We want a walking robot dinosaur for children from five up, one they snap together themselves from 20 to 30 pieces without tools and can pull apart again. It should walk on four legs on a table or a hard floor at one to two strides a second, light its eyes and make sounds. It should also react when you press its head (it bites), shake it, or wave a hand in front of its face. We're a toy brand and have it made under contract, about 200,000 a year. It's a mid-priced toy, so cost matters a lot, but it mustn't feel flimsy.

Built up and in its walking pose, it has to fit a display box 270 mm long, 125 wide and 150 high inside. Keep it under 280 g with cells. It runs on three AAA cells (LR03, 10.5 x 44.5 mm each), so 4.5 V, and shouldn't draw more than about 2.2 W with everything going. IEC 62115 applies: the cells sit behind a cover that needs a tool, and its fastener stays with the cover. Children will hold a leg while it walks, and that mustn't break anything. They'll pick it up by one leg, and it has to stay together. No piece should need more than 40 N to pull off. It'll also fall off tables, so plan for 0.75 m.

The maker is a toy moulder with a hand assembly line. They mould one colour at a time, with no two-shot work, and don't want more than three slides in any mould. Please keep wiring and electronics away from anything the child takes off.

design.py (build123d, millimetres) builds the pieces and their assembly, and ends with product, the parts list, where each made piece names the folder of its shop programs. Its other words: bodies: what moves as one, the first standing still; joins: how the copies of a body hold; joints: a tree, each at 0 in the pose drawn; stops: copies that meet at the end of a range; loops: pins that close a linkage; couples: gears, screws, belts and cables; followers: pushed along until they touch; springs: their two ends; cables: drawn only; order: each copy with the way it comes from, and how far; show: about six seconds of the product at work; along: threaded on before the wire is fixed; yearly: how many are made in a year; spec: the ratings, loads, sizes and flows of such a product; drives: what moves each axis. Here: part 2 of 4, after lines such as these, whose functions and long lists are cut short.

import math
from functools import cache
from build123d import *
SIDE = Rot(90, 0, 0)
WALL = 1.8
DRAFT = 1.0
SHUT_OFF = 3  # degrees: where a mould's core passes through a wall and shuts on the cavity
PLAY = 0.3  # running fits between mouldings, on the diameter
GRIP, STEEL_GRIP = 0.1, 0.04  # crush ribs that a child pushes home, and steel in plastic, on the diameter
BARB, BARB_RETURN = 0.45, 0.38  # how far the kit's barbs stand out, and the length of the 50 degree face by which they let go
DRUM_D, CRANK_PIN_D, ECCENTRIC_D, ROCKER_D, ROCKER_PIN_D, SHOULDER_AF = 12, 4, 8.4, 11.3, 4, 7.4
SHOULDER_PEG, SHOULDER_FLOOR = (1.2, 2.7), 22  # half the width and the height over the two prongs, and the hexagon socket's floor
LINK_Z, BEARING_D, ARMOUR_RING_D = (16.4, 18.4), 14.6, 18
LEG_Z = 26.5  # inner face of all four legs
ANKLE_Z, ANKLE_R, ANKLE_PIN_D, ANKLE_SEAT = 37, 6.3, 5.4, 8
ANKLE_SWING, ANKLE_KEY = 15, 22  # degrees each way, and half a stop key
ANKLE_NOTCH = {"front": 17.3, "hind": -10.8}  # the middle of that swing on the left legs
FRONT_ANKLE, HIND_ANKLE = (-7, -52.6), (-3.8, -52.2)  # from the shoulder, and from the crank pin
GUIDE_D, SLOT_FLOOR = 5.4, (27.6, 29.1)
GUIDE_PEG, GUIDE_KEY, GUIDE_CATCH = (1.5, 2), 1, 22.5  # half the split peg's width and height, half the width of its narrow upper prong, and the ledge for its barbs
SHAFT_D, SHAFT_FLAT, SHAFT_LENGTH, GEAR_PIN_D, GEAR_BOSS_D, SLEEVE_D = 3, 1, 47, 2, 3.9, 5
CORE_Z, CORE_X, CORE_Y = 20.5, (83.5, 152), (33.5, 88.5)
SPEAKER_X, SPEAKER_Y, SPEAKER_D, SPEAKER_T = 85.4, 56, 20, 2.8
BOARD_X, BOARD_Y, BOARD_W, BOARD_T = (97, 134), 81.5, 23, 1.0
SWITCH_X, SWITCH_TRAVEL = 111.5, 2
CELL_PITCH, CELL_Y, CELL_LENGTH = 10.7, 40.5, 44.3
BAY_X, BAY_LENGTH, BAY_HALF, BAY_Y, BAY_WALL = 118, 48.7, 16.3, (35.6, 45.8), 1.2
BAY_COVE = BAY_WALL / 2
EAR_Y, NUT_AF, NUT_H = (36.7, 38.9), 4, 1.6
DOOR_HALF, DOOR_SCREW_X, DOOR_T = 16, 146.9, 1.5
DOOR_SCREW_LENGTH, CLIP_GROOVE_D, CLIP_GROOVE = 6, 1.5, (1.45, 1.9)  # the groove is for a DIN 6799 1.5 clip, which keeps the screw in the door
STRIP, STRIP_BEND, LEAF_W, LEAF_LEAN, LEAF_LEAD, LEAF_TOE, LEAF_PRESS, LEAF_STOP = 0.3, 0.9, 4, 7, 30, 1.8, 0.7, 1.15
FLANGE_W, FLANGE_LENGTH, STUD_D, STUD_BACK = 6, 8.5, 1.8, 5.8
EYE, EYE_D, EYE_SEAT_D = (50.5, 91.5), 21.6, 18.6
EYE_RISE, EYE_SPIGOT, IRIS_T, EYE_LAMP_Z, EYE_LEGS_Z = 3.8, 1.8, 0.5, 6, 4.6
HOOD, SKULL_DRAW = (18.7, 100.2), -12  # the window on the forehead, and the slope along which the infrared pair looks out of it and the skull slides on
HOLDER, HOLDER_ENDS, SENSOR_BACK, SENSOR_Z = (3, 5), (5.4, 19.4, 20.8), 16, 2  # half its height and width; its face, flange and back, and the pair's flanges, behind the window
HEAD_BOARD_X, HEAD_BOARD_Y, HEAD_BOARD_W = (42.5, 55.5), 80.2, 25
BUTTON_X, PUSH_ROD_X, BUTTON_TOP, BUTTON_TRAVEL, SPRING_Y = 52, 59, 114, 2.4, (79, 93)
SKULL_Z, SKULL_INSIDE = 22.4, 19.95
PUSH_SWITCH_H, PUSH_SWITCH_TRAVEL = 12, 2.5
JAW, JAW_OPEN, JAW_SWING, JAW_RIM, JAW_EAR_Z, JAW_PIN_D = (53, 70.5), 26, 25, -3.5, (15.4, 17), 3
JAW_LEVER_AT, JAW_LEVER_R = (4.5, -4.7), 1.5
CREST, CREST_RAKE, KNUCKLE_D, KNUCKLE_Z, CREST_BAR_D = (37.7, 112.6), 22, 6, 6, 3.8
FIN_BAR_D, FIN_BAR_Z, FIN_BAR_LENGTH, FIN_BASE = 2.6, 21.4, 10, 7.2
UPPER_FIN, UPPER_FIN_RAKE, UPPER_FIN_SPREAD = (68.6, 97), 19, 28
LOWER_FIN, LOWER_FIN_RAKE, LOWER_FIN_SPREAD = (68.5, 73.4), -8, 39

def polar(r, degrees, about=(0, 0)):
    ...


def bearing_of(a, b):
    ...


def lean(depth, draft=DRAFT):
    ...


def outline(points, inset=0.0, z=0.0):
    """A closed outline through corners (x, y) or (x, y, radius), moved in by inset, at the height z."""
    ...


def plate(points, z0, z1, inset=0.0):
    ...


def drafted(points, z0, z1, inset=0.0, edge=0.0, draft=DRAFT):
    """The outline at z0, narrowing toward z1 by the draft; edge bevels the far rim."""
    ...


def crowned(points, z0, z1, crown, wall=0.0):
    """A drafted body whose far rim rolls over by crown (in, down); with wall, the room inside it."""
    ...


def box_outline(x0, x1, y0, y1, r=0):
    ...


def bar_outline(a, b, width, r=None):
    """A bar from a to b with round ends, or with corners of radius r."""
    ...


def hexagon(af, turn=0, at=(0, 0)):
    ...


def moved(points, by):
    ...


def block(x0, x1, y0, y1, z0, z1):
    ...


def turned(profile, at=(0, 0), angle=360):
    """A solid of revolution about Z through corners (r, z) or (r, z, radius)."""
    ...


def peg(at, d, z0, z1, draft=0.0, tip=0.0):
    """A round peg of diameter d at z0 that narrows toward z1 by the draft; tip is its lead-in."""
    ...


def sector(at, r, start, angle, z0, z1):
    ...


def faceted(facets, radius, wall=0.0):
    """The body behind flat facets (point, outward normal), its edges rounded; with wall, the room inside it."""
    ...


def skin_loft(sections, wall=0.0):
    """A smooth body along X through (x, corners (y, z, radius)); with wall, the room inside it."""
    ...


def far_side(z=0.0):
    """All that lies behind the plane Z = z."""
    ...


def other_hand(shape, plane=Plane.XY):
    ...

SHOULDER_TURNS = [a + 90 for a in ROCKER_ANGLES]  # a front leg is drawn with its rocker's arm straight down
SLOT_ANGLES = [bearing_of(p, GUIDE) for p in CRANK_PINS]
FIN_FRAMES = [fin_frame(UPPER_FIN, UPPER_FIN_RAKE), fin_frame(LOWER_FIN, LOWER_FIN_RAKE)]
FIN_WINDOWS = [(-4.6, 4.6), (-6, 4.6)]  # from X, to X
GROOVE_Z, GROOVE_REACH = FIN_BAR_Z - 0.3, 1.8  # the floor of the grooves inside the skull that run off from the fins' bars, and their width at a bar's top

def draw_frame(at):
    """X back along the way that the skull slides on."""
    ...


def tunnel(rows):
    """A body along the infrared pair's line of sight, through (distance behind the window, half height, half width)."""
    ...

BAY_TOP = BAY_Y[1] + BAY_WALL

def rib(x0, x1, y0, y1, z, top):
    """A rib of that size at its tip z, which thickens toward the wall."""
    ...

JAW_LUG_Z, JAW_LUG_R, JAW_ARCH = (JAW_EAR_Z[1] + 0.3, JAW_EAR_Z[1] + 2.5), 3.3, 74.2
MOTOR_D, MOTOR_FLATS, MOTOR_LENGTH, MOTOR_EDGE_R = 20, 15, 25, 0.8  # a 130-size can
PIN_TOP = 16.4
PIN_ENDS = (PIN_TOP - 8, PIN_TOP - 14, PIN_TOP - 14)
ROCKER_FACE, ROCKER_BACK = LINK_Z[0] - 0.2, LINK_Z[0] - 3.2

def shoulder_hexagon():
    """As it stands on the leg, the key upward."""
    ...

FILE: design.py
# ---------------------------------------------------------------- cell bay
# Each contact: the bay's end that it stands at, and the cells that it touches. The first is the minus terminal, the last the plus one.
CONTACTS = [(-1, (-1,)), (1, (-1, 0)), (-1, (0, 1)), (1, (1,))]
STUDS = [(end * (BAY_LENGTH / 2 - STUD_BACK), cell * CELL_PITCH) for end in (-1, 1) for cell in (-1, 0, 1)]
STUD_HEAD_D, STUD_HEAD_H = 2.8, 0.5
DOOR_Y = CORE_Y[0] + 0.2
DOOR_SEAT = DOOR_Y + 1.7


def bay_form(wall, low):
    """The bay, that much larger all round, its long upper edges rounded."""
    top, half, r = BAY_Y[1] + wall, BAY_HALF + wall, BAY_COVE + wall
    body = drafted(box_outline(-BAY_LENGTH / 2, BAY_LENGTH / 2, -BAY_HALF, BAY_HALF, 0.5), top, low, inset=-wall, draft=-0.6)
    corners = Plane.YZ * (plate(box_outline(-half - 1, half + 1, top - r, top + 1), -30, 30) - plate(box_outline(-half - 0.03, half + 0.03, low, top, r), -30, 30))
    return body - corners


def bay_room():
    return bay_form(0, BAY_Y[0] - 1)


def door_notch():
    return block(-BAY_LENGTH / 2 - 2, -BAY_LENGTH / 2 + 1, -3.3, 3.3, BAY_Y[0], BAY_Y[0] + 1.3)


def ear_recess():
    """Room for the clip on the door's screw."""
    return peg((DOOR_SCREW_X - BAY_X, 0), 4.8, EAR_Y[0], EAR_Y[0] + 0.7)


def cell_box_as_moulded(stud):
    """About the middle of the bay, Z up from the floor."""
    half, ear = BAY_LENGTH / 2, (DOOR_SCREW_X - BAY_X, 0)
    with BuildPart() as box:
        add(bay_form(BAY_WALL, BAY_Y[0]))
        add(plate([(half + 0.6, -3.2), (ear[0] + 3.1, -3.2, 1.5), (ear[0] + 3.1, 3.2, 1.5), (half + 0.6, 3.2)], EAR_Y[0], EAR_Y[1] + NUT_H - 0.2))
        add([plate(hexagon(NUT_AF - STEEL_GRIP, 30, ear), EAR_Y[1], BAY_TOP), peg(ear, 2.6, EAR_Y[0], EAR_Y[1]), ear_recess()], mode=Mode.SUBTRACT)
        add(bay_room(), mode=Mode.SUBTRACT)
        add([Plane.YZ * plate([(y - 1.3, BAY_Y[1]), (y - 0.45, BAY_Y[1] - 2.4), (y + 0.45, BAY_Y[1] - 2.4), (y + 1.3, BAY_Y[1])], -15, 15) for y in (-CELL_PITCH / 2, CELL_PITCH / 2)])
        add([plate(box_outline(end * half, end * (half - 3), y - LEAF_W / 2 - 1.2, y + LEAF_W / 2 + 1.2), BAY_Y[1], BAY_TOP) for end in (-1, 1) for y in (-CELL_PITCH, 0, CELL_PITCH)], mode=Mode.SUBTRACT)
        add(door_notch(), mode=Mode.SUBTRACT)
        # Ribs behind the leaves, which catch them before they yield when the toy is dropped
        stop = (BAY_LENGTH - CELL_LENGTH) / 2 + LEAF_PRESS - STRIP - LEAF_STOP
        add([drafted(box_outline(end * (half - stop), end * (half + 0.6), y - 0.8, y + 0.8), CELL_Y - 0.6, BAY_TOP, draft=-0.6) for end in (-1, 1) for y in (-CELL_PITCH, 0, CELL_PITCH)])
        add([peg(at, STUD_D, BAY_TOP, BAY_TOP + stud) for at in STUDS])
    return box.part


def make_cell_box():
    """With its six studs staked over the contacts."""
    with BuildPart() as box:
        add(cell_box_as_moulded(STRIP))
        add([peg(at, STUD_HEAD_D, BAY_TOP + STRIP, BAY_TOP + STRIP + STUD_HEAD_H) for at in STUDS])
    return box.part


def door_recesses():
    """For the screw, which lifts the door by its clip as it is undone, and the grooves that the thumb grips."""
    ear = (DOOR_SCREW_X - BAY_X, 0)
    return [peg(ear, 4.3, DOOR_Y, DOOR_SEAT), peg(ear, 2.2, DOOR_Y, EAR_Y[0]), *[plate(box_outline(x, x + 1.6, -11, 11, 0.5), DOOR_Y, DOOR_Y + 0.4) for x in range(-19, 20, 4)]]


def make_cell_door():
    half, ear = BAY_LENGTH / 2, (DOOR_SCREW_X - BAY_X, 0)
    side = DOOR_HALF - 0.1
    corner = half - lean(side - 3.2, SHUT_OFF)  # its ends follow the slope of the opening's
    end = [(corner, -side, 0.8), (half, -3.2), (half, 3.2), (corner, side, 0.8)]
    with BuildPart() as door:
        add([plate(end + [(-x, -y, *r) for x, y, *r in end], DOOR_Y, DOOR_Y + DOOR_T), plate(bar_outline((half - 2, 0), ear, 6.1), DOOR_Y, DOOR_Y + DOOR_T)])
        add(peg(ear, 6.2, DOOR_Y, EAR_Y[0]))
        # Tongue that hooks over the belly's wall
        add(SIDE * plate([(-half, DOOR_Y + 1), (-half + 1.1, DOOR_Y + 1), (-half + 1.1, BAY_Y[0] + 1, 0.4), (-half - 1.7, BAY_Y[0] + 1, 0.4), (-half - 1.7, BAY_Y[0] - 0.1, 0.3), (-half, BAY_Y[0] - 0.1)], -3, 3))
        add(door_recesses(), mode=Mode.SUBTRACT)
    return door.part


LEAF_KINK = ((BAY_LENGTH - CELL_LENGTH) / 2 + LEAF_PRESS - STRIP_BEND - STRIP, CELL_Y - BAY_TOP)  # the centres of the two bends
LEAF_ROOT = (LEAF_KINK[0] + (2 * STRIP_BEND + STRIP + (LEAF_KINK[1] + STRIP_BEND) * math.sin(math.radians(LEAF_LEAN))) / math.cos(math.radians(LEAF_LEAN)), -STRIP_BEND)
FLANGE_START = 3.2


def contact(cells):
    """A flange on the box's top with a leaf for each cell: X from the bay's end wall inward, Z up."""
    small, large = STRIP_BEND, STRIP_BEND + STRIP
    with BuildPart() as strip:
        with BuildSketch(Plane.XZ) as leaf:
            with BuildLine():
                for root, kink in ((small, large), (large, small)):
                    Line((FLANGE_START, root - small), polar(root, 90, LEAF_ROOT))
                    CenterArc(LEAF_ROOT, root, 90, 90 + LEAF_LEAN)
                    Line(polar(root, 180 + LEAF_LEAN, LEAF_ROOT), polar(kink, LEAF_LEAN, LEAF_KINK))
                    CenterArc(LEAF_KINK, kink, LEAF_LEAN, -LEAF_LEAN - LEAF_LEAD)
                    Line(polar(kink, -LEAF_LEAD, LEAF_KINK), polar(LEAF_TOE, -90 - LEAF_LEAD, polar(kink, -LEAF_LEAD, LEAF_KINK)))
                Line(*[polar(LEAF_TOE, -90 - LEAF_LEAD, polar(r, -LEAF_LEAD, LEAF_KINK)) for r in (small, large)])
                Line((FLANGE_START, 0), (FLANGE_START, STRIP))
            make_face()
        for y in cells:
            extrude(Pos(0, y) * leaf.sketch, LEAF_W / 2, both=True)
        add(block(FLANGE_START, FLANGE_LENGTH, cells[0] - FLANGE_W / 2, cells[-1] + FLANGE_W / 2, 0, STRIP))
        add([peg((STUD_BACK, y), STUD_D + 0.1, 0, STRIP) for y in cells], mode=Mode.SUBTRACT)
    return strip.part


def make_terminal():
    return contact((0,))


def make_bridge():
    return contact((-CELL_PITCH / 2, CELL_PITCH / 2))


# ---------------------------------------------------------------- boards
# Sockets under the main board, each with its own number of pins, and solder pads on the head board, as (x, y) in the robot's frame
NECK_LEADS = ["VCC", "EYES", "BUTTON", "IR_SEND", "IR_SEEN", "GND"]
SOCKETS = {"Speaker": ((120.4, 1), 2), "Cell": ((120.4, 7), 3), "Motor": ((125.4, 6), 4), "Neck": ((99.4, 3.8), 6)}
SOCKET_PITCH, SOCKET_HOLE, SOCKET_H, PLUG_H = 1.25, 0.5, 4.2, 1.2
SOCKET_PINS = {name: [(x, y + SOCKET_PITCH * (k - (pins - 1) / 2)) for k in range(pins)] for name, ((x, y), pins) in SOCKETS.items()}
HEAD_PADS = {"main": [(53.8, y) for y in (-9.6, -7.6, -5.6, 5.6, 7.6, 9.6)], "sender": [(44.6, -1.6), (44.6, -4.2)], "receiver": [(44.6, 1.6), (44.6, 4.2)]}
PUSH_SWITCH_PINS = [(x, y) for y in (-2.5, 2.5) for x in (-2, 0, 2)]
EYE_LAMPS, LEAD_PITCH, PAD_HOLE = [(EYE[0], s * EYE_LEGS_Z) for s in (-1, 1)], 2.54, 0.8
MAIN_BOARD_AT, HEAD_BOARD_AT = sum(BOARD_X) / 2, sum(HEAD_BOARD_X) / 2
SHAKE_SWITCH, CONTROLLER = (125, -6), (SWITCH_X, -6.5)  # on the main board


def bare_board(length, width, holes, middle):
    """holes: the places for each diameter."""
    with BuildPart() as board:
        with BuildSketch():
            Rectangle(length, width)
            for d, places in holes.items():
                with Locations([(x - middle, y) for x, y in places]):
                    Circle(d / 2, mode=Mode.SUBTRACT)
        extrude(amount=BOARD_T)
    return board.part


def make_main_board():
    switch = [(SWITCH_X + k * LEAD_PITCH, 0) for k in (-1, 0, 1)]
    shake = [(SHAKE_SWITCH[0] + s * LEAD_PITCH, SHAKE_SWITCH[1]) for s in (-1, 1)]
    return bare_board(BOARD_X[1] - BOARD_X[0], BOARD_W, {PAD_HOLE: switch + shake, SOCKET_HOLE: [p for pins in SOCKET_PINS.values() for p in pins]}, MAIN_BOARD_AT)


def make_head_board():
    lamps = [(x + s * LEAD_PITCH / 2, y) for x, y in EYE_LAMPS for s in (-1, 1)]
    switch = [(BUTTON_X + x, y) for x, y in PUSH_SWITCH_PINS]
    return bare_board(HEAD_BOARD_X[1] - HEAD_BOARD_X[0], HEAD_BOARD_W, {PAD_HOLE: lamps + switch + [p for pads in HEAD_PADS.values() for p in pads]}, HEAD_BOARD_AT)


# ---------------------------------------------------------------- bought parts
def make_motor_can():
    with BuildPart() as can:
        with BuildSketch():
            Circle(MOTOR_D / 2)
            Rectangle(MOTOR_FLATS, MOTOR_D, mode=Mode.INTERSECT)
        extrude(amount=-MOTOR_LENGTH)
        fillet(can.edges().group_by(Axis.Z)[-1], MOTOR_EDGE_R)
        add([peg((0, 0), 10, -MOTOR_LENGTH, -MOTOR_LENGTH - 2), peg((0, 0), 6, 0, 1.6)])
        add([peg((0, 0), 2.05, -MOTOR_LENGTH - 1, 2), peg((0, 0), 13, -19, -3)], mode=Mode.SUBTRACT)
    return can.part


def make_motor_rotor():
    with BuildPart() as rotor:
        add([peg((0, 0), 2, -MOTOR_LENGTH - 0.9, 9.5, tip=0.2), peg((0, 0), 12.4, -18.9, -3.1)])
    return rotor.part


def make_cell():
    with BuildPart() as cell:
        add(turned([(0, 0), (4.75, 0), (5.15, 0.5), (5.15, 42.6), (4.75, 43.1), (1.85, 43.1), (1.85, CELL_LENGTH), (0, CELL_LENGTH)]))
    return cell.part


def make_speaker():
    with BuildPart() as speaker:
        add(turned([(0, 1), (4, 1), (8.6, 0.3), (8.6, 0), (SPEAKER_D / 2, 0), (SPEAKER_D / 2, SPEAKER_T), (6, SPEAKER_T), (6, SPEAKER_T + 0.8), (0, SPEAKER_T + 0.8)]))
    return speaker.part


def make_switch_body():
    with BuildPart() as body:
        Box(8.6, 3.6, 3.6, align=(Align.CENTER, Align.CENTER, Align.MIN))
        add([block(-1.5 - SWITCH_TRAVEL / 2, 1.5 + SWITCH_TRAVEL / 2, -1.3, 1.3, 1, 3.1), block(-0.8 - SWITCH_TRAVEL / 2, 0.8 + SWITCH_TRAVEL / 2, -0.8, 0.8, 3, 4)], mode=Mode.SUBTRACT)
        add([peg((k * LEAD_PITCH, 0), 0.6, 0, -2) for k in (-1, 0, 1)])
    return body.part


def make_switch_slider():
    with BuildPart() as slider:
        add([block(-1.5, 1.5, -1.25, 1.25, 1.05, 3.05), block(-0.75, 0.75, -0.75, 0.75, 3, 8.6)])
    return slider.part


def make_shake_switch():
    """A spring round a pin, in a tube that lies along the board."""
    with BuildPart() as switch:
        add(Plane.YZ * peg((0, 1.8), 3.4, -4, 4))
        add([peg((s * LEAD_PITCH, 0), 0.6, 1, -2) for s in (-1, 1)])
    return switch.part


def make_controller():
    """A 16-pin chip, its feet on the board."""
    foot = [(1.8, 0.9), (2.6, 0.9), (2.6, 0.2), (3, 0.2), (3, 0), (2.4, 0), (2.4, 0.7), (1.8, 0.7)]
    with BuildPart() as chip:
        add(block(-4.95, 4.95, -1.95, 1.95, 0.1, 1.7))
        add([Plane.YZ * plate([(s * y, z) for y, z in foot], 1.27 * (k - 3.5) - 0.2, 1.27 * (k - 3.5) + 0.2) for s in (1, -1) for k in range(8)])
    return chip.part


def make_push_switch_body():
    with BuildPart() as body:
        Box(7, 7, 7, align=(Align.CENTER, Align.CENTER, Align.MIN))
        add([block(-2.3, 2.3, -2.3, 2.3, 3.6 - PUSH_SWITCH_TRAVEL, 6.3), block(-1.55, 1.55, -1.05, 1.05, 6, 8)], mode=Mode.SUBTRACT)
        add([peg(at, 0.6, 0, -2) for at in PUSH_SWITCH_PINS])
    return body.part


def make_push_switch_stem():
    with BuildPart() as stem:
        add([block(-2.25, 2.25, -2.25, 2.25, 3.6, 6.3), block(-1.5, 1.5, -1, 1, 6.3, PUSH_SWITCH_H)])
    return stem.part


def plug_outline(pins):
    """With the key that lets it in one way round."""
    half = SOCKET_PITCH * (pins - 1) / 2 + 0.95
    return [(-1.1, -half), (0.4, -half), (0.4, 0.5 - half), (1.1, 0.5 - half), (1.1, half - 0.5), (0.4, half - 0.5), (0.4, half), (-1.1, half)]


def make_socket(pins):
    """It hangs under the board, which is at Z = 0."""
    with BuildPart() as socket:
        Box(3.2, SOCKET_PITCH * (pins - 1) + 3, SOCKET_H, align=(Align.CENTER, Align.CENTER, Align.MAX))
        add(plate(plug_outline(pins), -SOCKET_H, -0.8), mode=Mode.SUBTRACT)
        add([peg((0, SOCKET_PITCH * (k - (pins - 1) / 2)), 0.4, 0, 2) for k in range(pins)])
    return socket.part


def make_plug(pins):
    with BuildPart() as plug:
        with Locations((0, 0, -SOCKET_H)):
            Box(3.2, SOCKET_PITCH * (pins - 1) + 3, PLUG_H, align=(Align.CENTER, Align.CENTER, Align.MAX))
        add(plate(plug_outline(pins), -SOCKET_H, -1, inset=-0.01))
    return plug.part


LAMP = [(0, 0), (1.9, 0), (1.9, 1), (1.5, 1), (1.5, 5.2, 1.5), (0, 5.2)]


def make_lamp():
    """A 3 mm leaded LED or phototransistor, its flange on Z = 0."""
    with BuildPart() as lamp:
        add(turned(LAMP))
        add([peg((s * LEAD_PITCH / 2, 0), 0.5, 0, -2) for s in (-1, 1)])
    return lamp.part


def make_eye_lamp():
    """The same, its legs bent down to the board, so that it shines along the eye's axis."""
    back, down = EYE_LEGS_Z - EYE_LAMP_Z, HEAD_BOARD_Y - 1 - EYE[1]
    with BuildPart() as lamp:
        add(turned(LAMP))
        for x in (-LEAD_PITCH / 2, LEAD_PITCH / 2):
            with BuildLine() as leg:
                FilletPolyline((x, 0, 0.2), (x, 0, back), (x, down, back), radius=0.7)
            with BuildSketch(Plane((x, 0, 0.2))):
                Circle(0.25)
            sweep(path=leg.line)
    return lamp.part


def tapping_screw(length):
    with BuildPart() as screw:
        add(turned([(0, -length), (0.2, -length), (1.1, 1.76 - length), (1.1, 0), (2.1, 0), (2.1, 1.06), (1.4, 1.83), (0, 1.83)]))
        add([block(-1.1, 1.1, -0.25, 0.25, 0.8, 2), block(-0.25, 0.25, -1.1, 1.1, 0.8, 2)], mode=Mode.SUBTRACT)
    return screw.part


def make_screw():
    return tapping_screw(9.5)


def make_door_screw():
    tip, r, (near, far) = -DOOR_SCREW_LENGTH, CLIP_GROOVE_D / 2, CLIP_GROOVE
    with BuildPart() as screw:
        add(turned([(0, tip), (0.75, tip), (1, tip + 0.3), (1, -far), (r, -far), (r, -near), (1, -near), (1, 0), (2, 0), (2, 0.9), (1.3, 1.6), (0, 1.6)]))
        add([block(-1, 1, -0.25, 0.25, 0.7, 2), block(-0.25, 0.25, -1, 1, 0.7, 2)], mode=Mode.SUBTRACT)
    return screw.part


def make_door_clip():
    with BuildPart() as clip:
        with BuildSketch():
            Circle(2)
            Circle(CLIP_GROOVE_D / 2, mode=Mode.SUBTRACT)
            Polygon((0, -0.64), (0, 0.64), (-0.6, 0.64), (-2, 1), (-2, -1), (-0.6, -0.64), align=None, mode=Mode.SUBTRACT)
        extrude(amount=0.4)
    return clip.part


def make_door_nut():
    with BuildPart() as nut:
        with BuildSketch():
            RegularPolygon(NUT_AF / 2, 6, major_radius=False, rotation=30)
            Circle(1, mode=Mode.SUBTRACT)
        extrude(amount=NUT_H)
    return nut.part


def dowel(length):
    with BuildPart() as pin:
        Cylinder(GEAR_PIN_D / 2, length, align=(Align.CENTER, Align.CENTER, Align.MIN))
        chamfer(pin.edges().filter_by(GeomType.CIRCLE), 0.2)
    return pin.part


def make_short_pin():
    return dowel(PIN_TOP - PIN_ENDS[0])


def make_long_pin():
    return dowel(PIN_TOP - PIN_ENDS[1])


# ---------------------------------------------------------------- skull, jaw, crest and fins
SNOUT = [((-0.7, 82.3, 0), (-0.82, 0.54, 0.17)), ((7.2, 82.5, 11.3), (-0.59, 0.46, 0.66)), ((8, 95.2, 0), (-0.14, 0.98, 0.15)), ((31.3, 96, 19.9), (-0.33, 0.3, 0.9)),
         ((33, 86.3, 21.6), (-0.18, -0.055, 0.985)), ((-0.7, 81, 0), (-0.68, -0.72, 0.16)), ((0, 60, 0), (0, -1, 0.03)), ((36, 97, 0), (0.8, 0.6, 0.05)), ((47, 0, 0), (1, 0, 0.03)), ((0, 0, -12), (0, 0, -1))]
LIP = [((0.5, 76, 0), (-1, 0, 0.12)), ((3.6, 76, 8), (-0.72, -0.05, 0.69)), ((16, 70, 15.2), (-0.2, -0.12, 0.97)), ((4.5, 68.3, 0), (-0.66, -0.73, 0.2)), ((0, 58, 0), (0, -1, 0.03)),
       ((4, 84, 0), (-0.75, 1, 0.75)), ((34, 0, 0), (1, 0, 0.03)), ((0, 0, -15), (0, 0, -1))]
CRANIUM = [((0, 0, SKULL_Z), (0, 0, 1)), ((19, 96, 0), (-0.63, 0.77, 0.07)), ((30.5, 97, 19), (-0.6, 0.62, 0.5)), ((37, 109.6, 0), (-0.3, 0.95, 0.06)), ((83, 118.4, 0), (-0.08, 1, 0.04)),
           ((89, 0, 0), (1, 0, 0.03)), ((41, 82, SKULL_Z), (-0.3, -0.06, 0.95)), ((20, 90, 0), (-0.8, -0.6, 0.05)), ((0, 52, 0), (0, -1, 0.03)), ((0, 0, -12), (0, 0, -1))]
BROW = [(29.5, 92.5, 96.5, 19.6), (35, 97, 104.8, 22.6), (43, 102.3, 110.3, 24.4), (53, 106.8, 114.3, 25.2), (63, 109.8, 116.7, 25.4), (74, 111.6, 118, 24.6), (86, 113, 118.7, 23.1)]  # x, lower edge, top, Z
CHEEK_RIDGE = [(38, 85, 20.4), (45, 80.3, 23.2), (53, 79.6, 24), (61, 82.2, 24), (69, 85, 23.8), (77, 87.3, 23.2), (83, 89, 22.4)]  # x, height, Z
EYE_OPENING = [(35.5, 93.5, 0.6), (43.3, 99.5, 12), (53.2, 104, 3), (60.6, 100.8, 3), (61.3, 86, 4), (53, 82, 9), (44, 82.6, 5), (39.3, 90.6, 3)]
BAR_EDGE = (84.5, 118.4)  # of the bevel on the skull's rear bar, where it is fed
SKULL_HEM = [(-5, 64.1), (9, 66.3), (21.5, 67.3, 0.5), (22.2, 68.1, 0.4), (24.4, 66.7, 0.6), (29.2, 67.1, 0.6), (30.7, 71.2, 0.5), (35.8, 68.5, 0.8), (40.7, 69, 0.8), (42.7, 73.3, 0.5), (45, 73.3, 0.5),
             (45.4, 66, 5), (50.2, 62.8, 0.5), (50.8, 60.2, 0.8), (55.7, 58.7, 1), (68.5, 64.3, 2), (75.2, 68.2, 2), (76.6, 82, 2), (83.3, 86.4, 1), (84, 91.5, 3), (81.5, 108, 2), (84.5, 110, 1), BAR_EDGE, polar(15, 180 + SKULL_DRAW, BAR_EDGE), (70, 125), (95, 125), (95, 45), (-5, 45)]
LIP_LAND = [(8.2, -1), (11.4, 10.8, 3), (20, 12.3), (20, -1)]  # X, Z: blunts the lip's inner edge
CROWN_X, CROWN_Z, BAR_UNDER = (38.4, 77), 17.4, 115  # the opening under the crest, and the foot of the bar behind it
CHEEK_PANEL = [(19.2, 73.2, 1.3), (42, 76.8, 1.3), (33.3, 88.4, 1.5)]
NOSTRIL = [(-6.8, 3.6, 1.3), (1, -6, 1.5), (7.2, 4.3, 1.3)]
NOSTRIL_PLANE = Plane((9.3, 87.8, 9.5), x_dir=(0.745, 0, 0.667), z_dir=(-0.59, 0.46, 0.66))
GILLS = [(9.7, 77.8), (11, 76.5), (12.3, 75.2)]


def brow():
    return skin_loft([(x, [(low - 3.5, 12, 1), (low - 2.2, z - 5, 1.2), (low, z + 0.5, 1.2), (top - 1, z - 1, 2.4), (top + 0.3, 12, 1)]) for x, low, top, z in BROW])


def fin_bar():
    return Rot(90, 0, 0) * peg((0, 0), FIN_BAR_D, -FIN_BAR_LENGTH / 2 - 1.2, FIN_BAR_LENGTH / 2 + 1.2)


def crest_lug():
    return [turned([(0, -1), (3.55, -1), (3.35, KNUCKLE_Z + 3.7, 0.9), (0, KNUCKLE_Z + 3.9)], CREST), drafted(box_outline(35, 38.6, 105, CREST[1], 0.5), -1, KNUCKLE_Z + 2.2)]


@cache
def skull_skin():
    """The left half, as seen from outside."""
    with BuildPart() as skin:
        add([faceted(SNOUT, 2.4), faceted(LIP, 5), faceted(CRANIUM, 3)])
        add(brow())
        add(skin_loft([(x, [(y - 4.5, z - 3.6), (y - 0.2, z + 0.4, 2), (y + 2.6, z - 3.6)]) for x, y, z in CHEEK_RIDGE]))
        add(plate([(79.6, 120), (85.6, 111), (90, 111), (90, 120)], -20, 30) & block(79, 91, 100, 130, 20.5, 31), mode=Mode.SUBTRACT)
        add(drafted([(75, 116.4), (75, 118.7), (86, 119.3), (86, 116.4)], -1, 14))
        # Hood on the forehead
        add(drafted([(HOOD[0], 95), (HOOD[0], 103.8, 1), (33, 105.8), (33, 99)], -1, 6.5, edge=0.7, draft=2))
        # Round boss over the jaw's pivot
        add(turned([(0, 18), (7.7, 18), (7.5, 23, 0.8), (6.3, 23.3, 0.3), (5.7, 27, 1.4), (2.9, 27, 0.6), (2, 25.2, 0.4), (1.8, 22.8, 0.4), (0, 22.8)], JAW))
        add([drafted(bar_outline(polar(6, a, JAW), polar(9, a - 8, JAW), 1.2), 21, 24) for a in (72, 108)])
        add(crest_lug())
        # Recesses for the cheek and nostril stickers, and the gills
        add(drafted(CHEEK_PANEL, 26, 15, inset=-0.8, draft=6) - faceted(SNOUT, 2.4, 0.8), mode=Mode.SUBTRACT)
        add(NOSTRIL_PLANE * drafted(NOSTRIL, 0.6, -0.8, inset=-1.5, draft=50), mode=Mode.SUBTRACT)
        add([drafted(bar_outline(at, polar(3.4, 52, at), 0.9), 20, 12, draft=0.6) - faceted(SNOUT, 2.4, 0.4) for at in GILLS], mode=Mode.SUBTRACT)
        # Seam down the lip
        add(plate([(-2, 60), (12, 60), (3, 78.6), (-2, 78.6)], -1, 0.25) - faceted(LIP, 5, 0.2), mode=Mode.SUBTRACT)
        # Hem with the upper teeth, the eye, and the windows with the bars for the fins
        add([drafted(SKULL_HEM, 28, -1, inset=-0.2, draft=0.7), drafted(EYE_OPENING, 27, 17)], mode=Mode.SUBTRACT)
        for frame, window in zip(FIN_FRAMES, FIN_WINDOWS):
            add(frame * drafted(box_outline(*window, -FIN_BAR_LENGTH / 2, FIN_BAR_LENGTH / 2), -3, 4, inset=0.03, draft=-0.6), mode=Mode.SUBTRACT)
            add(frame * fin_bar())
        add(FIN_FRAMES[0] * SIDE * plate([(FIN_WINDOWS[0][0] + u, z) for u, z in ((0.1, 0.2), (-1, 1.1), (0.1, 1.1))], 0.2 - FIN_BAR_LENGTH / 2, FIN_BAR_LENGTH / 2 - 0.2), mode=Mode.SUBTRACT)
        add(far_side(), mode=Mode.SUBTRACT)
    return skin.part


def flared(points, at, slope, z, low=-1):
    """A prism up to z at the place at, whose top rises by the draft toward slope."""
    top = Plane((*at, z), z_dir=(*polar(-lean(1, 0.6), slope), 1))
    return plate(points, low, z + 2).split(top, Keep.BOTTOM)

def bar_groove(frame, slope, at, side):
    """Runs off from a fin's bar toward slope, so that the mould reaches under its rear (1) or front (-1) side."""
    low, high, corner = [tuple((frame * Pos(u, s * FIN_BAR_LENGTH / 2)).position)[:2] for u, s in ((0, -1), (0, 1), (side * GROOVE_REACH, 1))]
    groove = flared([low, high, corner, polar(80, slope + side * 0.6, corner), polar(80, slope - side * 0.6, low)], at, slope, GROOVE_Z, 17)
    return groove - [other * fin_bar() for other in FIN_FRAMES]


def between_lugs(way):
    """Round the crest's bar, toward the rear (1) or the front (-1)."""
    side = [(0, -3.6), (0, 12), (-80, 12), (-80, -3.6)] if way < 0 else [(0, -7), (0, 6), (8, 6), (8, -7)]
    return draw_frame(CREST) * flared(side, (0, 0), 90 - 90 * way, KNUCKLE_Z + 0.3) - peg(CREST, CREST_BAR_D, -2, 9)


def crown_level(x):
    return x, BAR_UNDER + (x - CROWN_X[1]) * math.tan(math.radians(SKULL_DRAW))


@cache
def skull_rooms():
    """What opens to the rear, to the front and downward, in the left half."""
    (h, w), face, (x0, x1) = HOLDER, HOLDER_ENDS[0], CROWN_X
    limits = [((125, 0, 0), (1, 0, 0)), ((0, 20, 0), (0, -1, 0)), ((0, 0, -12), (0, 0, -1)), ((0, 0, 30), (0, 0, 1))]
    forward = lambda facets: [facet for facet in facets if facet[1][0] < 0] + limits
    with BuildPart() as rear:
        add([faceted(forward(SNOUT), 2.4, WALL), faceted(forward(LIP + SNOUT[2:3]), 5, WALL), faceted(forward(CRANIUM), 3, WALL)])
        add(SIDE * plate(LIP_LAND, -70, -50))
        add(flared([(-5, 62), polar(125, SKULL_DRAW - 1, (-5, 62)), (120, 130), (-5, 130)], UPPER_FIN, SKULL_DRAW, SKULL_INSIDE), mode=Mode.INTERSECT)
        add(flared([(x0, 104), (x1 + 3, 100), crown_level(x1 + 3), crown_level(x0)], (x0, 110), SKULL_DRAW, CROWN_Z) - crest_lug())
        # Sleeve behind the hood, which takes the nose of the sensors' holder
        add(tunnel([(0, h + 1.5, w + 1.5), (face + 3.5, h + 1.3, w + 1.3)]), mode=Mode.SUBTRACT)
        add([between_lugs(1), tunnel([(face, h - 0.05, w - 0.05), (30, h + 0.35, w + 0.35)])])
        add([bar_groove(frame, SKULL_DRAW, at, 1) for frame, at in zip(FIN_FRAMES, (UPPER_FIN, LOWER_FIN))])
    with BuildPart() as front:
        add([between_lugs(-1), tunnel([(-45, h, w + 0.7), (0, h - 0.5, w + 0.1), (face, h - 1.1, w - 1.1)])])
        add(flared([crown_level(x1), (x1 + 0.6, 122), polar(110, 180 + SKULL_DRAW, (x1, 122)), crown_level(-30)], (x1, BAR_UNDER), 180 + SKULL_DRAW, CROWN_Z + lean(x1 - x0, 0.6)))
    with BuildPart() as down:
        add([bar_groove(frame, SKULL_DRAW - 90, polar(6, 90, LOWER_FIN), -1) for frame in FIN_FRAMES])
    return rear.part, front.part, down.part


def make_skull():
    """One moulding, which slides onto the inner head from the front and clicks at the upper fins' windows."""
    with BuildPart() as skull:
        add(skull_skin())
        for room in skull_rooms():
            add(room, mode=Mode.SUBTRACT)
        mirror(about=Plane.XY)
    return skull.part


def both_sides(facets):
    """Facets of a body that is symmetric about Y = 0."""
    return [((x, s * y, z), (a, s * b, c)) for (x, y, z), (a, b, c) in facets for s in ((1, -1) if b else (1,))]


CHIN = both_sides([((-43.6, 0, JAW_RIM), (-0.86, 0, -0.51)), ((-42.9, 0, JAW_RIM), (-1, 0, -0.04)), ((-42.6, 7.5, JAW_RIM), (-0.64, 0.6, -0.48)), ((-38, 11.8, JAW_RIM), (-0.17, 0.95, -0.26)), ((-37, 0, -13.6), (-0.15, 0, -1)),
                   ((-8, 0, 0), (1, 0, -0.05)), ((0, 0, 8), (0, 0, 1))])
JOWL = both_sides([((0, JAW_EAR_Z[1], JAW_RIM), (0, 1, -0.06)), ((-11, 16.8, JAW_RIM), (-0.3, 0.95, -0.08)), ((-18, 0, -16.3), (-0.36, 0, -0.93)), ((-4, 0, -21.3), (-0.1, 0, -1)),
                   ((13.5, 0, JAW_RIM), (1, 0, -0.03)), ((-26, 0, JAW_RIM), (-1, 0, -0.1)), ((0, 0, 12), (0, 0, 1))])
TEETH = [(-40, 3.4, 7.6), (-37.5, 8.5, 6.8), (-28.3, 11, 6.9), (-17.7, 13, 6.7), (-8.3, 14.2, 6)]  # X, Y, height over the rim


@cache
def jaw_skin():
    with BuildPart() as skin:
        add([faceted(CHIN, 3.2), faceted(JOWL, 7)])
        add(block(-60, 30, -30, 30, JAW_RIM, 30), mode=Mode.SUBTRACT)
    return skin.part


def jaw_scoop():
    """The rim falls away behind the pivot."""
    return SIDE * plate([(5.5, JAW_RIM), (26.5, JAW_RIM - 8.5), (26.5, 0), (5.5, 0)], -40, 40)


@cache
def jaw_room():
    with BuildPart() as room:
        add([faceted(CHIN, 3.2, 1.6), faceted(JOWL, 7, 1.6)])
        add([peg((x, s * y), 4, JAW_RIM + 1, -24, draft=-0.8) for x, y, _ in TEETH for s in (1, -1)], mode=Mode.SUBTRACT)
        add(jaw_scoop())
    return room.part


def make_jaw():
    """X back along the rim, Z up, the pivot on Y."""
    with BuildPart() as jaw:
        add(jaw_skin())
        add(jaw_room(), mode=Mode.SUBTRACT)
        add([turned([(0, JAW_RIM), (2, JAW_RIM), (1.6, JAW_RIM + h / 2, 12), (0.6, JAW_RIM + h, 0.6), (0, JAW_RIM + h)], (x, s * y)) for x, y, h in TEETH for s in (1, -1)])
        # Ears with the pivot pins, and the lever that the plunger presses
        for s in (1, -1):
            ear = plate([(-5, JAW_RIM - 0.5), (5, JAW_RIM - 0.5), (2.6, 3, 2.4), (-2.6, 3, 2.4)], -s * JAW_EAR_Z[0], -s * JAW_EAR_Z[1])
            add(SIDE * ear & drafted(box_outline(-8, 8, s * JAW_EAR_Z[0], s * JAW_EAR_Z[1]), JAW_RIM, 4))
            add(SIDE * peg((0, 0), JAW_PIN_D, -s * (JAW_EAR_Z[0] + 0.5), -s * JAW_LUG_Z[1], tip=0.4))
        x, z = JAW_LEVER_AT
        lever = plate([(x - 2.6, -21), (x + 2.6, -21), (x + JAW_LEVER_R, z), (x - JAW_LEVER_R, z)], -2, 2) + peg(JAW_LEVER_AT, 2 * JAW_LEVER_R, -2, 2)
        add(SIDE * lever & drafted(box_outline(-2, 12, -1.2, 1.2), -20.7, 0))
    return jaw.part


CREST_APEX, CREST_TIP, CREST_CORNER, CREST_NOSE = (14.7, 0, 6.2), (55, 0, 1.2), (23, 14.8, -3.2), (1.5, 5.5, 2.2)
CREST_WALL = 1.7


def facet_through(a, b, c):
    normal = (Vector(b) - Vector(a)).cross(Vector(c) - Vector(a))
    return a, tuple(normal * math.copysign(1, normal.Z))


def crest_roof(wall=0.0):
    slopes = [facet_through(CREST_APEX, CREST_TIP, CREST_CORNER), facet_through(CREST_APEX, CREST_NOSE, CREST_CORNER), (CREST_APEX, (-4, 0, 13.2))]
    return faceted(both_sides(slopes + [((-8, 0, 0), (-1, 0, 0)), ((70, 0, 0), (1, 0, 0)), ((0, 0, -16), (0, 0, -1))]), 1.2, wall)


CLIP_BORE, CLIP_THROAT, CLIP_Y = CREST_BAR_D / 2 + 0.1, CREST_BAR_D / 2 - 0.3, (2.4, 4.4)


def knuckle_slot():
    """The knuckle is open underneath, and clips onto the skull's bar by a pair of barbs under each window."""
    r, (y0, y1) = CLIP_BORE, CLIP_Y
    slot = SIDE * (plate([(-r, 0), (-r - 0.05, -4), (r + 0.05, -4), (r, 0)], -7, 7) + peg((0, 0), 2 * r, -7, 7))
    barb = [(r + 0.2, -0.6), (r, -0.6), (CLIP_THROAT, -1.25), (CLIP_THROAT, -1.45), (r, -2.2), (r + 0.2, -2)]
    short = lean(KNUCKLE_D / 2 + 1.25, SHUT_OFF)  # the windows narrow by so much on their way down to the barbs
    return slot - [SIDE * plate([(s * x, z) for x, z in barb], side * (y0 + short), side * (y1 - short)) for s in (1, -1) for side in (1, -1)]


def knuckle_windows():
    r, (y0, y1) = CLIP_BORE, CLIP_Y
    window = [(r + 0.07, 5), (r, -0.6), (CLIP_THROAT, -1.25)]
    through = SIDE * plate(window + [(-x, z) for x, z in window[::-1]], -7, 7)
    return [through & drafted(box_outline(-5, 5, side * y0, side * y1), 5, -2, inset=-lean(5 - KNUCKLE_D / 2, SHUT_OFF) - 0.01, draft=SHUT_OFF) for side in (1, -1)]


def make_crest():
    """X from the hinge to the tip, the hinge on Y."""
    with BuildPart() as crest:
        add(crest_roof())
        add(crest_roof(CREST_WALL), mode=Mode.SUBTRACT)
        add(plate([(1.5, -5.2), (CREST_CORNER[0], -CREST_CORNER[1], 2), (CREST_TIP[0] + 1.5, 0, 1.5), (*CREST_CORNER[:2], 2), (1.5, 5.2)], -12, 12), mode=Mode.INTERSECT)
        for s in (1, -1):
            for panel in ([(19.5, 1.8 * s, 0.4), (48, 1.2 * s, 0.4), (24.5, 11.9 * s, 0.6)], [(14.2, 2.8 * s, 0.4), (19.4, 10.8 * s, 0.4), (6.5, 5.6 * s, 0.4)]):
                add(plate(panel, -10, 10) - crest_roof(0.4), mode=Mode.SUBTRACT)
        add(turned([(0, 3.9), (2.9, 3.9), (2.8, 7, 0.7), (0, 7.2)], CREST_APEX[:2]))
        add(SIDE * peg((0, 0), KNUCKLE_D, -KNUCKLE_Z, KNUCKLE_Z))
        add([block(0, 3.4, 0.05 - KNUCKLE_Z, KNUCKLE_Z - 0.05, 0, 1.3), block(0, 2.9, -5.1, 5.1, 1.2, 2.2)])
        add([knuckle_slot(), *knuckle_windows()], mode=Mode.SUBTRACT)
        # Post that presses the head button
        x, z = polar(math.hypot(BUTTON_X - CREST[0], BUTTON_TOP + 1.6 - CREST[1]), bearing_of(CREST, (BUTTON_X, BUTTON_TOP + 1.6)) - CREST_RAKE)
        add([peg((x, 0), 3.2, z, 5, draft=-1.5), Pos(x, 0, z) * Solid.make_sphere(1.6, angle2=0)])
    return crest.part


UPPER_FIN_PLAN = [(-3, -10, 6), (23, -10, 5), (27.5, -8.7, 5), (48.8, -8.5, 8.2), (48.8, 8.5, 8.2), (27.5, 8.7, 5), (23, 10, 5), (-3, 10, 6)]
LOWER_FIN_PLAN = [(-3, -8.2, 5.5), (18, -8.2, 30), (41.5, -7, 6.7), (41.5, 7, 6.7), (18, 8.2, 30), (-3, 8.2, 5.5)]
UPPER_FIN_SLOTS, LOWER_FIN_SLOTS = ((8, 13, 18), 8), ((5.6, 10.2, 14.8), 6.2)  # where each starts, and half their length
FIN_HEIGHT, FIN_WALL, FIN_CROSS, HOOK_Y = 3.6, 1.5, 40.2, 3.6
HOOK_FACE = FIN_BAR_D / 2 - 0.2  # the hooks are drawn as moulded; the bar spreads them
HOOK_BARB = [(HOOK_FACE, 0.2), (HOOK_FACE, -0.7), (HOOK_FACE - 0.3, -1.1)]
HOOK_FREE = 5.4  # from the bar up to the arched webs that tie each pair of hooks


def fin_tray(plan, wall=0.0):
    """A fin's body, bevelled along its edges and more gently at its root; with wall, the room under it."""
    top = [(x + 4.5 * (x < 5), *rest) for x, *rest in plan]
    levels = [outline(plan, wall, FIN_BASE - bool(wall)), outline(plan, wall + 0.05, FIN_BASE + 1.3 - wall * 0.6), outline(top, 1.5 + wall * 0.6, FIN_BASE + FIN_HEIGHT - wall)]
    return Solid.make_loft(levels, ruled=True)


def hook_lane(y, half):
    """Bounds a pair of hooks or their window along the bar. Under the fin's roof it narrows at the slope on which the mould shuts."""
    top, roof = FIN_BASE + FIN_HEIGHT, FIN_BASE + 1.4
    levels = ((0, top), (lean(top - roof, 0.6), roof), (lean(top - roof, 0.6) + lean(roof + 3, SHUT_OFF), -3))
    return Solid.make_loft([outline(box_outline(-5, 5, y - half, y + half), *level) for level in levels], ruled=True)


def fin_clips():
    """Two pairs of hooks that grip the bar, their webs, and the saddle between them that it seats in."""
    r, top = HOOK_FACE, FIN_BASE + FIN_HEIGHT
    hook = [(r + 0.12, top), *HOOK_BARB, (r + 0.25, -2.1), (r + 1.05, -2.1), (r + 1.5, HOOK_FREE), (r + 1.56, top)]
    hooks = [SIDE * plate([(s * x, z) for x, z in hook], -y - 2, -y + 2) & hook_lane(y, 1.12) for s in (1, -1) for y in (-HOOK_Y, HOOK_Y)]
    arch = SIDE * plate(box_outline(-r - 0.1, r + 0.1, -2, HOOK_FREE, r), -4, 4)
    webs = [drafted(box_outline(-r - 1.5, r + 1.5, s * 1.6, s * (HOOK_Y - 0.6)), top, HOOK_FREE - 2.2, draft=0.6) - arch for s in (1, -1)]
    webs.append(drafted(box_outline(-r - 1.5, r + 1.5, -1.8, 1.8), top, FIN_BASE + 1, draft=0.6))
    return hooks + webs + [drafted(box_outline(-1.1, 1.1, -0.8, 0.8), top, 0.6, draft=0.6) - SIDE * peg((0, 0), FIN_BAR_D + 0.1, -2, 2)]


def fin_windows():
    """Over the hooks' barbs, which are formed through them."""
    top = FIN_BASE + FIN_HEIGHT
    between = [(HOOK_FACE + 0.12, top), *HOOK_BARB]
    between += [(-x, z) for x, z in between[::-1]]
    return [SIDE * plate(between, -y - 2, -y + 2) & hook_lane(y, 1.15) for y in (-HOOK_Y, HOOK_Y)]


def fin_slots(starts, half):
    """They run on over the bevels, down to a rail along each edge."""
    top = FIN_BASE + FIN_HEIGHT
    return [drafted(box_outline(x, x + 3.1, -half, half, 0.4), top, FIN_BASE) + drafted(box_outline(x - 0.05, x + 3.15, -11, 11), top, FIN_BASE + 1.9) for x in starts]


def fin(plan, slots, panel):
    with BuildPart() as piece:
        add(fin_tray(plan))
        add(fin_tray(plan, FIN_WALL), mode=Mode.SUBTRACT)
        add([clip & (fin_tray(plan, 0.3) + far_side(FIN_BASE)) for clip in fin_clips()])
        add([*fin_windows(), *fin_slots(*slots)], mode=Mode.SUBTRACT)
        add(plate(panel, FIN_BASE + FIN_HEIGHT - 0.3, FIN_BASE + 6), mode=Mode.SUBTRACT)
    return piece.part


def make_upper_fin():
    """X toward the tip, Z outward, the hinge on Y."""
    with BuildPart() as piece:
        add(fin(UPPER_FIN_PLAN, UPPER_FIN_SLOTS, box_outline(22.8, 33, -6.4, 6.4, 0.5)))
        with BuildSketch(Plane.XY.offset(FIN_BASE + FIN_HEIGHT)), Locations((FIN_CROSS, 0)):
            Circle(6)
        extrude(amount=-0.3, mode=Mode.SUBTRACT)
        with BuildSketch(Plane.XY.offset(FIN_BASE + FIN_HEIGHT)), Locations((FIN_CROSS, 0)):
            Rectangle(8.6, 2.2)
            Rectangle(2.2, 8.6)
        extrude(amount=-3, mode=Mode.SUBTRACT)
    return piece.part


def make_lower_fin():
    return fin(LOWER_FIN_PLAN, LOWER_FIN_SLOTS, box_outline(19.3, 30, -5.6, 5.6, 0.8))


# ---------------------------------------------------------------- legs and feet
LEG_WALL, FOOT_WALL = 1.9, 1.8
SHOULDER_R, ELBOW, ELBOW_R = 17.2, (8.4, -26.4), 7.8
UPPER_ARM = [(-12, -10), (-8.2, -18.6, 6), (-6.2, -27.6, 1), (4, -27.6), (8, -10)]
ARM_PLATE = [(-5.2, -13), (-3.7, -28.7, 1.2), (4.5, -28.7, 2), (13, -19.5, 15), (16.5, -6)]
ARM_CRESCENT = [(3.4, -27.9, 0.4), (11, -20, 18), (15.8, -10.5, 18), (16.8, -3, 1.2), (20.4, -3.6, 1.8), (20.2, -10, 14), (14, -21.5, 18), (6.5, -28.9, 3)]
FOREARM = [(4, -28, 1), (-5.6, -39, 16), (-11.4, -51.5, 1), (-0.4, -53, 1), (0.4, -42, 6), (12.6, -39.6, 3), (14.8, -28, 1)]
ARM_RIVET = (-0.3, -24.5)
ARM_PANELS = [((7.6, -17.9), 90), ((4.2, -21.5), 90), ((7.6, -20.9), -90), ((3.9, -24.6), -90)]
FRONT_HEEL, HIND_HEEL = [(-8.9, -2.5, 1), (-8.9, -8.4, 1.5), (-2.6, -8.4, 1.5), (-2.6, -2.5)], [(-8.6, -1.5, 1), (-8.4, -6.3, 2.4), (-2.6, -6.3, 1), (-2.6, -1.5)]
THIGH = [(5, 4.6, 7), (-9.6, 2.6, 8), (-12.2, -8, 20), (-13.6, -31, 5), (1, -33.5, 5), (5, -22, 20), (10.8, -10, 9)]
KNEE_CUP = [(-12.4, -17.6), (-15.2, -20, 1), (-15.4, -34.6, 8.5), (1.6, -37.4, 8.5), (4.8, -23.4, 1), (3, -20.4)]
HIP_LOOP = [(-7.4, -1), (-1.9, 17.6, 4.5), (11.2, 17.2, 4.5), (9.6, -4)]
LOOP_RECESS, LOOP_WINDOW = [(-4.6, 0), (-0.1, 15.2, 2.5), (8.8, 14.8, 2.5), (7.4, -1)], [(-3.3, 3.4, 0.5), (-1, 10, 1), (7.4, 8.8, 1), (6.7, 2.4, 0.5)]
HIP_LOBE = [(8, 5, 1), (13.8, 2.4, 4), (13.8, -5.8, 4), (8, -8.6, 1)]
SHIN = [(-7, -33, 1), (-4, -41, 8), (-4.6, -51, 1), (3, -51, 1), (2.6, -43, 6), (5.6, -33, 1)]
SHIN_CUFF = [(-9.4, -33), (-5.9, -39.3, 0.6), (3.6, -34.6, 0.6), (3, -29)]
HOSE = [(3, -25.6), (7.6, -29.4, 6), (8.8, -36.4, 6), (5.4, -41, 4), (1.5, -43), (1.5, -40.4), (4.2, -39, 2), (6.3, -35.8, 3.6), (5.4, -30.6, 3.6), (2, -28.2)]


def ankle_skin(at, heel):
    return [peg(at, 2 * ANKLE_R + 0.1, LEG_Z, ANKLE_Z, draft=DRAFT, tip=0.4), drafted(moved(heel, at), LEG_Z, LEG_Z + 8, edge=0.5)]


def ankle_room(at, heel):
    """The counterbore for the barbs of the foot's split pin, and the heel's coring."""
    x, y = heel[1][:2]
    return [peg(at, 9.4, LEG_Z - 1, ANKLE_Z - ANKLE_SEAT, draft=DRAFT), drafted(moved(box_outline(x + 1.6, -4.6, y + 1.3, y + 3.2, 0.5), at), LEG_Z - 1, LEG_Z + 6.4, draft=0.6)]


def ankle_eye(at, middle):
    """The bore for the foot's pin, and the notches in which its keys meet their stops."""
    half = ANKLE_SWING + ANKLE_KEY
    r = ANKLE_PIN_D / 2 + 0.1
    bore = turned([(0, LEG_Z), (r, LEG_Z), (r, ANKLE_Z - ANKLE_SEAT), (r + 0.08, ANKLE_Z - 0.6), (r + 0.6, ANKLE_Z + 0.01), (0, ANKLE_Z + 0.01)], at)
    return [bore, *[sector(at, ANKLE_R - 1.1, middle + turn - half, 2 * half, ANKLE_Z - 1.8, ANKLE_Z + 1) for turn in (0, 180)]]


def shoulder_dome(wall=0.0):
    return turned([(0, LEG_Z - wall), (SHOULDER_R - wall, LEG_Z - wall), (SHOULDER_R - 0.2 - wall, 31.4 - wall, 1.2), (12, 34 - wall, 3), (0, 34 - wall)])


@cache
def front_leg_skin():
    with BuildPart() as skin:
        add(shoulder_dome())
        add([drafted(UPPER_ARM, LEG_Z, 31, edge=0.5), drafted(ARM_PLATE, LEG_Z, 32.9, edge=0.6), drafted(ARM_CRESCENT, LEG_Z, 33.7, edge=0.6, draft=0.8)])
        add(turned([(0, LEG_Z), (ELBOW_R, LEG_Z), (ELBOW_R - 0.15, 32.2, 0.6), (6.4, 32.2), (6.3, 31.5), (5.3, 31.5), (5.2, 32.2), (4, 32.2), (3.9, 31.5), (3, 31.5), (2.9, 32.1), (0, 32.1)], ELBOW))
        add(crowned(FOREARM, LEG_Z, 34.6, (3, 4)) - peg(ELBOW, 2 * ELBOW_R - 1, 30.6, 40) - drafted(ARM_PLATE, 30.6, 40, inset=0.8))
        add(ankle_skin(FRONT_ANKLE, FRONT_HEEL))
        # Round grille in its groove, and the slots along the rim
        add(turned([(8.3, 33.2), (10.2, 33.2, 0.5), (11, 35), (8.3, 35)]), mode=Mode.SUBTRACT)
        add(turned([(0, 33), (8.5, 33), (8.2, 35.6, 0.6), (6.6, 35.6), (6.4, 35.1), (0, 35.1)]))
        add([Rot(0, 0, 5) * block(-7, 7, y - 0.25, y + 0.25, 34.7, 36) & peg((0, 0), 12.4, 34, 36) for y in (-4.5, -2.7, -0.9, 0.9, 2.7, 4.5)], mode=Mode.SUBTRACT)
        for start, angle in ((12, 70), (102, 72)):
            add(Rot(0, 0, start) * turned([(14.3, 32.3), (16, 31.4), (16, 35), (14.3, 35)], angle=angle), mode=Mode.SUBTRACT)
        # Ribs, rivet and the four small panels
        add([drafted(bar_outline(a, b, 1.7), 32, 33.8, edge=0.4) for a, b in (((9, -13.2), (12.6, -16.8)), ((11.6, -10.6), (14.2, -13.4)))])
        add(turned([(0.5, 32.6), (2, 32.6), (1.9, 34.2, 0.7), (0.5, 34.2)], ARM_RIVET))
        add([plate(bar_outline(polar(1.3, a, ARM_RIVET), polar(2.4, a, ARM_RIVET), 0.5), 33.8, 34.4) for a in (45, 135, 225, 315)], mode=Mode.SUBTRACT)
        add([plate([(*polar(2.5, turn + k * 120, at), 0.4) for k in range(3)], 32.5, 33.4) for at, turn in ARM_PANELS], mode=Mode.SUBTRACT)
        add(ankle_eye(FRONT_ANKLE, ANKLE_NOTCH["front"]), mode=Mode.SUBTRACT)
    return skin.part


@cache
def front_leg_room():
    with BuildPart() as room:
        add([shoulder_dome(LEG_WALL + 0.3), drafted(UPPER_ARM, LEG_Z - 1, 31 - LEG_WALL, inset=LEG_WALL), drafted(ARM_PLATE, LEG_Z - 1, 32.9 - LEG_WALL - 0.2, inset=LEG_WALL)])
        add(peg(ELBOW, 2 * (ELBOW_R - LEG_WALL), LEG_Z - 1, 30, draft=DRAFT))
        add(crowned(FOREARM, LEG_Z, 34.6, (3, 4), LEG_WALL) - peg(ELBOW, 2 * ELBOW_R + 2, 29.4, 40) - peg(FRONT_ANKLE, 2 * ANKLE_R, 20, 40, draft=-0.6) - drafted(ARM_PLATE, 29.4, 40, inset=-1))
        add(ankle_room(FRONT_ANKLE, FRONT_HEEL))
        # Boss under the hexagon peg, with four ribs that bear on the core's bearing and keep the armour on
        add(peg((0, 0), 8.7, LEG_Z - 2, 34, draft=-DRAFT), mode=Mode.SUBTRACT)
        add([Rot(0, 0, turn) * rib(-ARMOUR_RING_D / 2, ARMOUR_RING_D / 2, -0.6, 0.6, LEG_Z - 2, 34) for turn in (0, 90)], mode=Mode.SUBTRACT)
        add(shoulder_bore())
    return room.part


LEG_CATCH = ROCKER_FACE - 0.05


def shoulder_bore():
    return peg((0, 0), 2.9, SHOULDER_FLOOR, 32.6, draft=0.6)


def make_front_leg_left():
    """About the shoulder."""
    (w, h), root, catch, upright_arm = SHOULDER_PEG, SHOULDER_FLOOR + 0.1, LEG_CATCH, Rot(0, 0, -SHOULDER_TURNS[0])
    with BuildPart() as leg:
        add(upright_arm * front_leg_skin())
        add(upright_arm * front_leg_room(), mode=Mode.SUBTRACT)
        # Keyed hexagon that carries the torque, and two barbed prongs that hold the leg on and let go at about 15 N
        add(drafted(shoulder_hexagon(), LEG_Z, root, edge=0.3, draft=0.6))
        prong = [(h, root), (h, catch), (h + BARB, catch - BARB_RETURN), (h + BARB - 0.02, catch - 0.7), (h - 0.15, catch - 2.3), (h - 1.05, catch - 2.3), (h - 1.2, root)]
        add([Plane.YZ * plate([(s * y, z) for y, z in prong], -2, 2) & drafted(box_outline(-w, w, -5, 5), root, catch - 3, draft=0.6) for s in (1, -1)])
        add(shoulder_bore(), mode=Mode.SUBTRACT)
    return leg.part


def make_front_leg_right():
    return other_hand(make_front_leg_left())


def thigh_slot(start, end, width):
    """Along the line from the crank pin through the guide pin."""
    return bar_outline(polar(start, SLOT_ANGLES[0]), polar(end, SLOT_ANGLES[0]), width)


@cache
def hind_leg_skin():
    with BuildPart() as skin:
        add(crowned(THIGH, LEG_Z, 34.6, (3.4, 4.2)))
        add([drafted(KNEE_CUP, LEG_Z, 33.8, edge=0.6), drafted(HIP_LOBE, LEG_Z, 29.6, edge=0.7), drafted(SHIN_CUFF, LEG_Z, 33.2, edge=0.6)])
        add(drafted(HIP_LOOP, LEG_Z, 30.8, edge=0.6) - drafted(LOOP_RECESS, 32, 28.2) - drafted(LOOP_WINDOW, 29, LEG_Z - 1))
        add(crowned(SHIN, LEG_Z, 33, (2.2, 3)))
        add(drafted(HOSE, LEG_Z, 29.8, edge=0.6))
        add(drafted(bar_outline((2.6, -31), (6.4, -36.4), 1.2), LEG_Z, 28.6))
        add(drafted(thigh_slot(9.6, 26, 13.8), 29, 36, edge=0.5))
        add(drafted(thigh_slot(0, 4, 6.8), 29, 35.4, edge=0.5))
        add(ankle_skin(HIND_ANKLE, HIND_HEEL))
        # The oval, with the guide slot in its floor, and the crank pin's bore
        add(drafted(thigh_slot(9.6, 26, 11.3), 36.1, SLOT_FLOOR[1]), mode=Mode.SUBTRACT)
        add(plate(thigh_slot(10.6, 19.4, GUIDE_D + PLAY), SLOT_FLOOR[0] - 0.5, SLOT_FLOOR[1] + 1), mode=Mode.SUBTRACT)
        add(turned([(0, LEG_Z - 1), (CRANK_PIN_D / 2 + 0.1, LEG_Z - 1), (CRANK_PIN_D / 2 + 0.25, 34.9), (CRANK_PIN_D / 2 + 0.55, 35.5), (0, 35.5)]), mode=Mode.SUBTRACT)
        add(ankle_eye(HIND_ANKLE, ANKLE_NOTCH["hind"]), mode=Mode.SUBTRACT)
    return skin.part


@cache
def hind_leg_room():
    with BuildPart() as room:
        add(crowned(THIGH, LEG_Z, 34.6, (3.4, 4.2), LEG_WALL))
        add(drafted(KNEE_CUP, LEG_Z - 1, 33.8 - LEG_WALL, inset=LEG_WALL))
        add(crowned(SHIN, LEG_Z, 33, (2.2, 3), LEG_WALL) - peg(HIND_ANKLE, 2 * ANKLE_R, 20, 40, draft=-0.6))
        add(ankle_room(HIND_ANKLE, HIND_HEEL))
        add(drafted(thigh_slot(9.6, 26, 13.6), SLOT_FLOOR[0], 36, draft=-DRAFT), mode=Mode.SUBTRACT)
        add(peg((0, 0), 6.8, LEG_Z - 2, 36, draft=-DRAFT), mode=Mode.SUBTRACT)
    return room.part


def make_hind_leg_left():
    """About the crank pin."""
    with BuildPart() as leg:
        add(hind_leg_skin())
        add(hind_leg_room(), mode=Mode.SUBTRACT)
    return leg.part


def make_hind_leg_right():
    return other_hand(make_hind_leg_left())


RETAINER_TAB, RETAINER_TOP = [(-3.5, 2), (-2.4, 6.9, 2), (2.4, 6.9, 2), (3.5, 2), (3.5, -3), (3, -10, 1.8), (-3, -10, 1.8), (-3.5, -3)], 38.8


def retainer_bore():
    return peg((0, 0), 1.75, SLOT_FLOOR[1] + 2.2, RETAINER_TOP + 14, draft=-0.6)


def make_retainer():
    """The hind leg's guide pin, about its axis: a split peg, keyed by its narrow upper prong, whose barbs let go at about 20 N; the journal, the tab that keeps the leg on, and the grip."""
    (w, h), under, seat, catch = GUIDE_PEG, SLOT_FLOOR[1] + 0.3, SLOT_FLOOR[0] - 0.3, GUIDE_CATCH - 0.05
    with BuildPart() as pin:
        add([plate(RETAINER_TAB, under - 1, under + 3) & Plane.YZ * drafted(box_outline(-12, 12, under, under + 2.3), 0, s * 4) for s in (1, -1)])
        add(turned([(0, under + 0.1), (4.4, under + 0.1), (4.25, RETAINER_TOP, 0.5), (0, RETAINER_TOP)]))
        add(peg((0, 0), GUIDE_D, under + 0.5, seat))
        prong = [(0, seat), (h, seat), (h, catch), (h + BARB, catch - BARB_RETURN), (h + BARB, catch - 0.7), (h - 0.3, catch - 2.6), (0, catch - 2.6)]
        add([Plane.YZ * plate([(s * y, z) for y, z in prong], -half, half) for s, half in ((1, GUIDE_KEY), (-1, w))])
        add([Plane.YZ * plate(box_outline(-0.8, 0.8, 18, under, 0.7), -2.9, 2.9), retainer_bore()], mode=Mode.SUBTRACT)
    return pin.part


SOLE = -6.4
TOES = [(-5, 1.5, -31.6, 4.8), (2.6, 10, -32.4, 5.8), (11.1, 16.8, -30.6, 4.8)]  # from Y, to Y, tip, top
FOOT_ARM = [(-19.4, -2.2), (-19.4, 5.2, 0.8), (-14.6, 5.8, 2), (-4, 3.4), (-4, -4.2)]
FOOT_RIVET, INSTEP_END = (-16.2, 2.2), -10.2
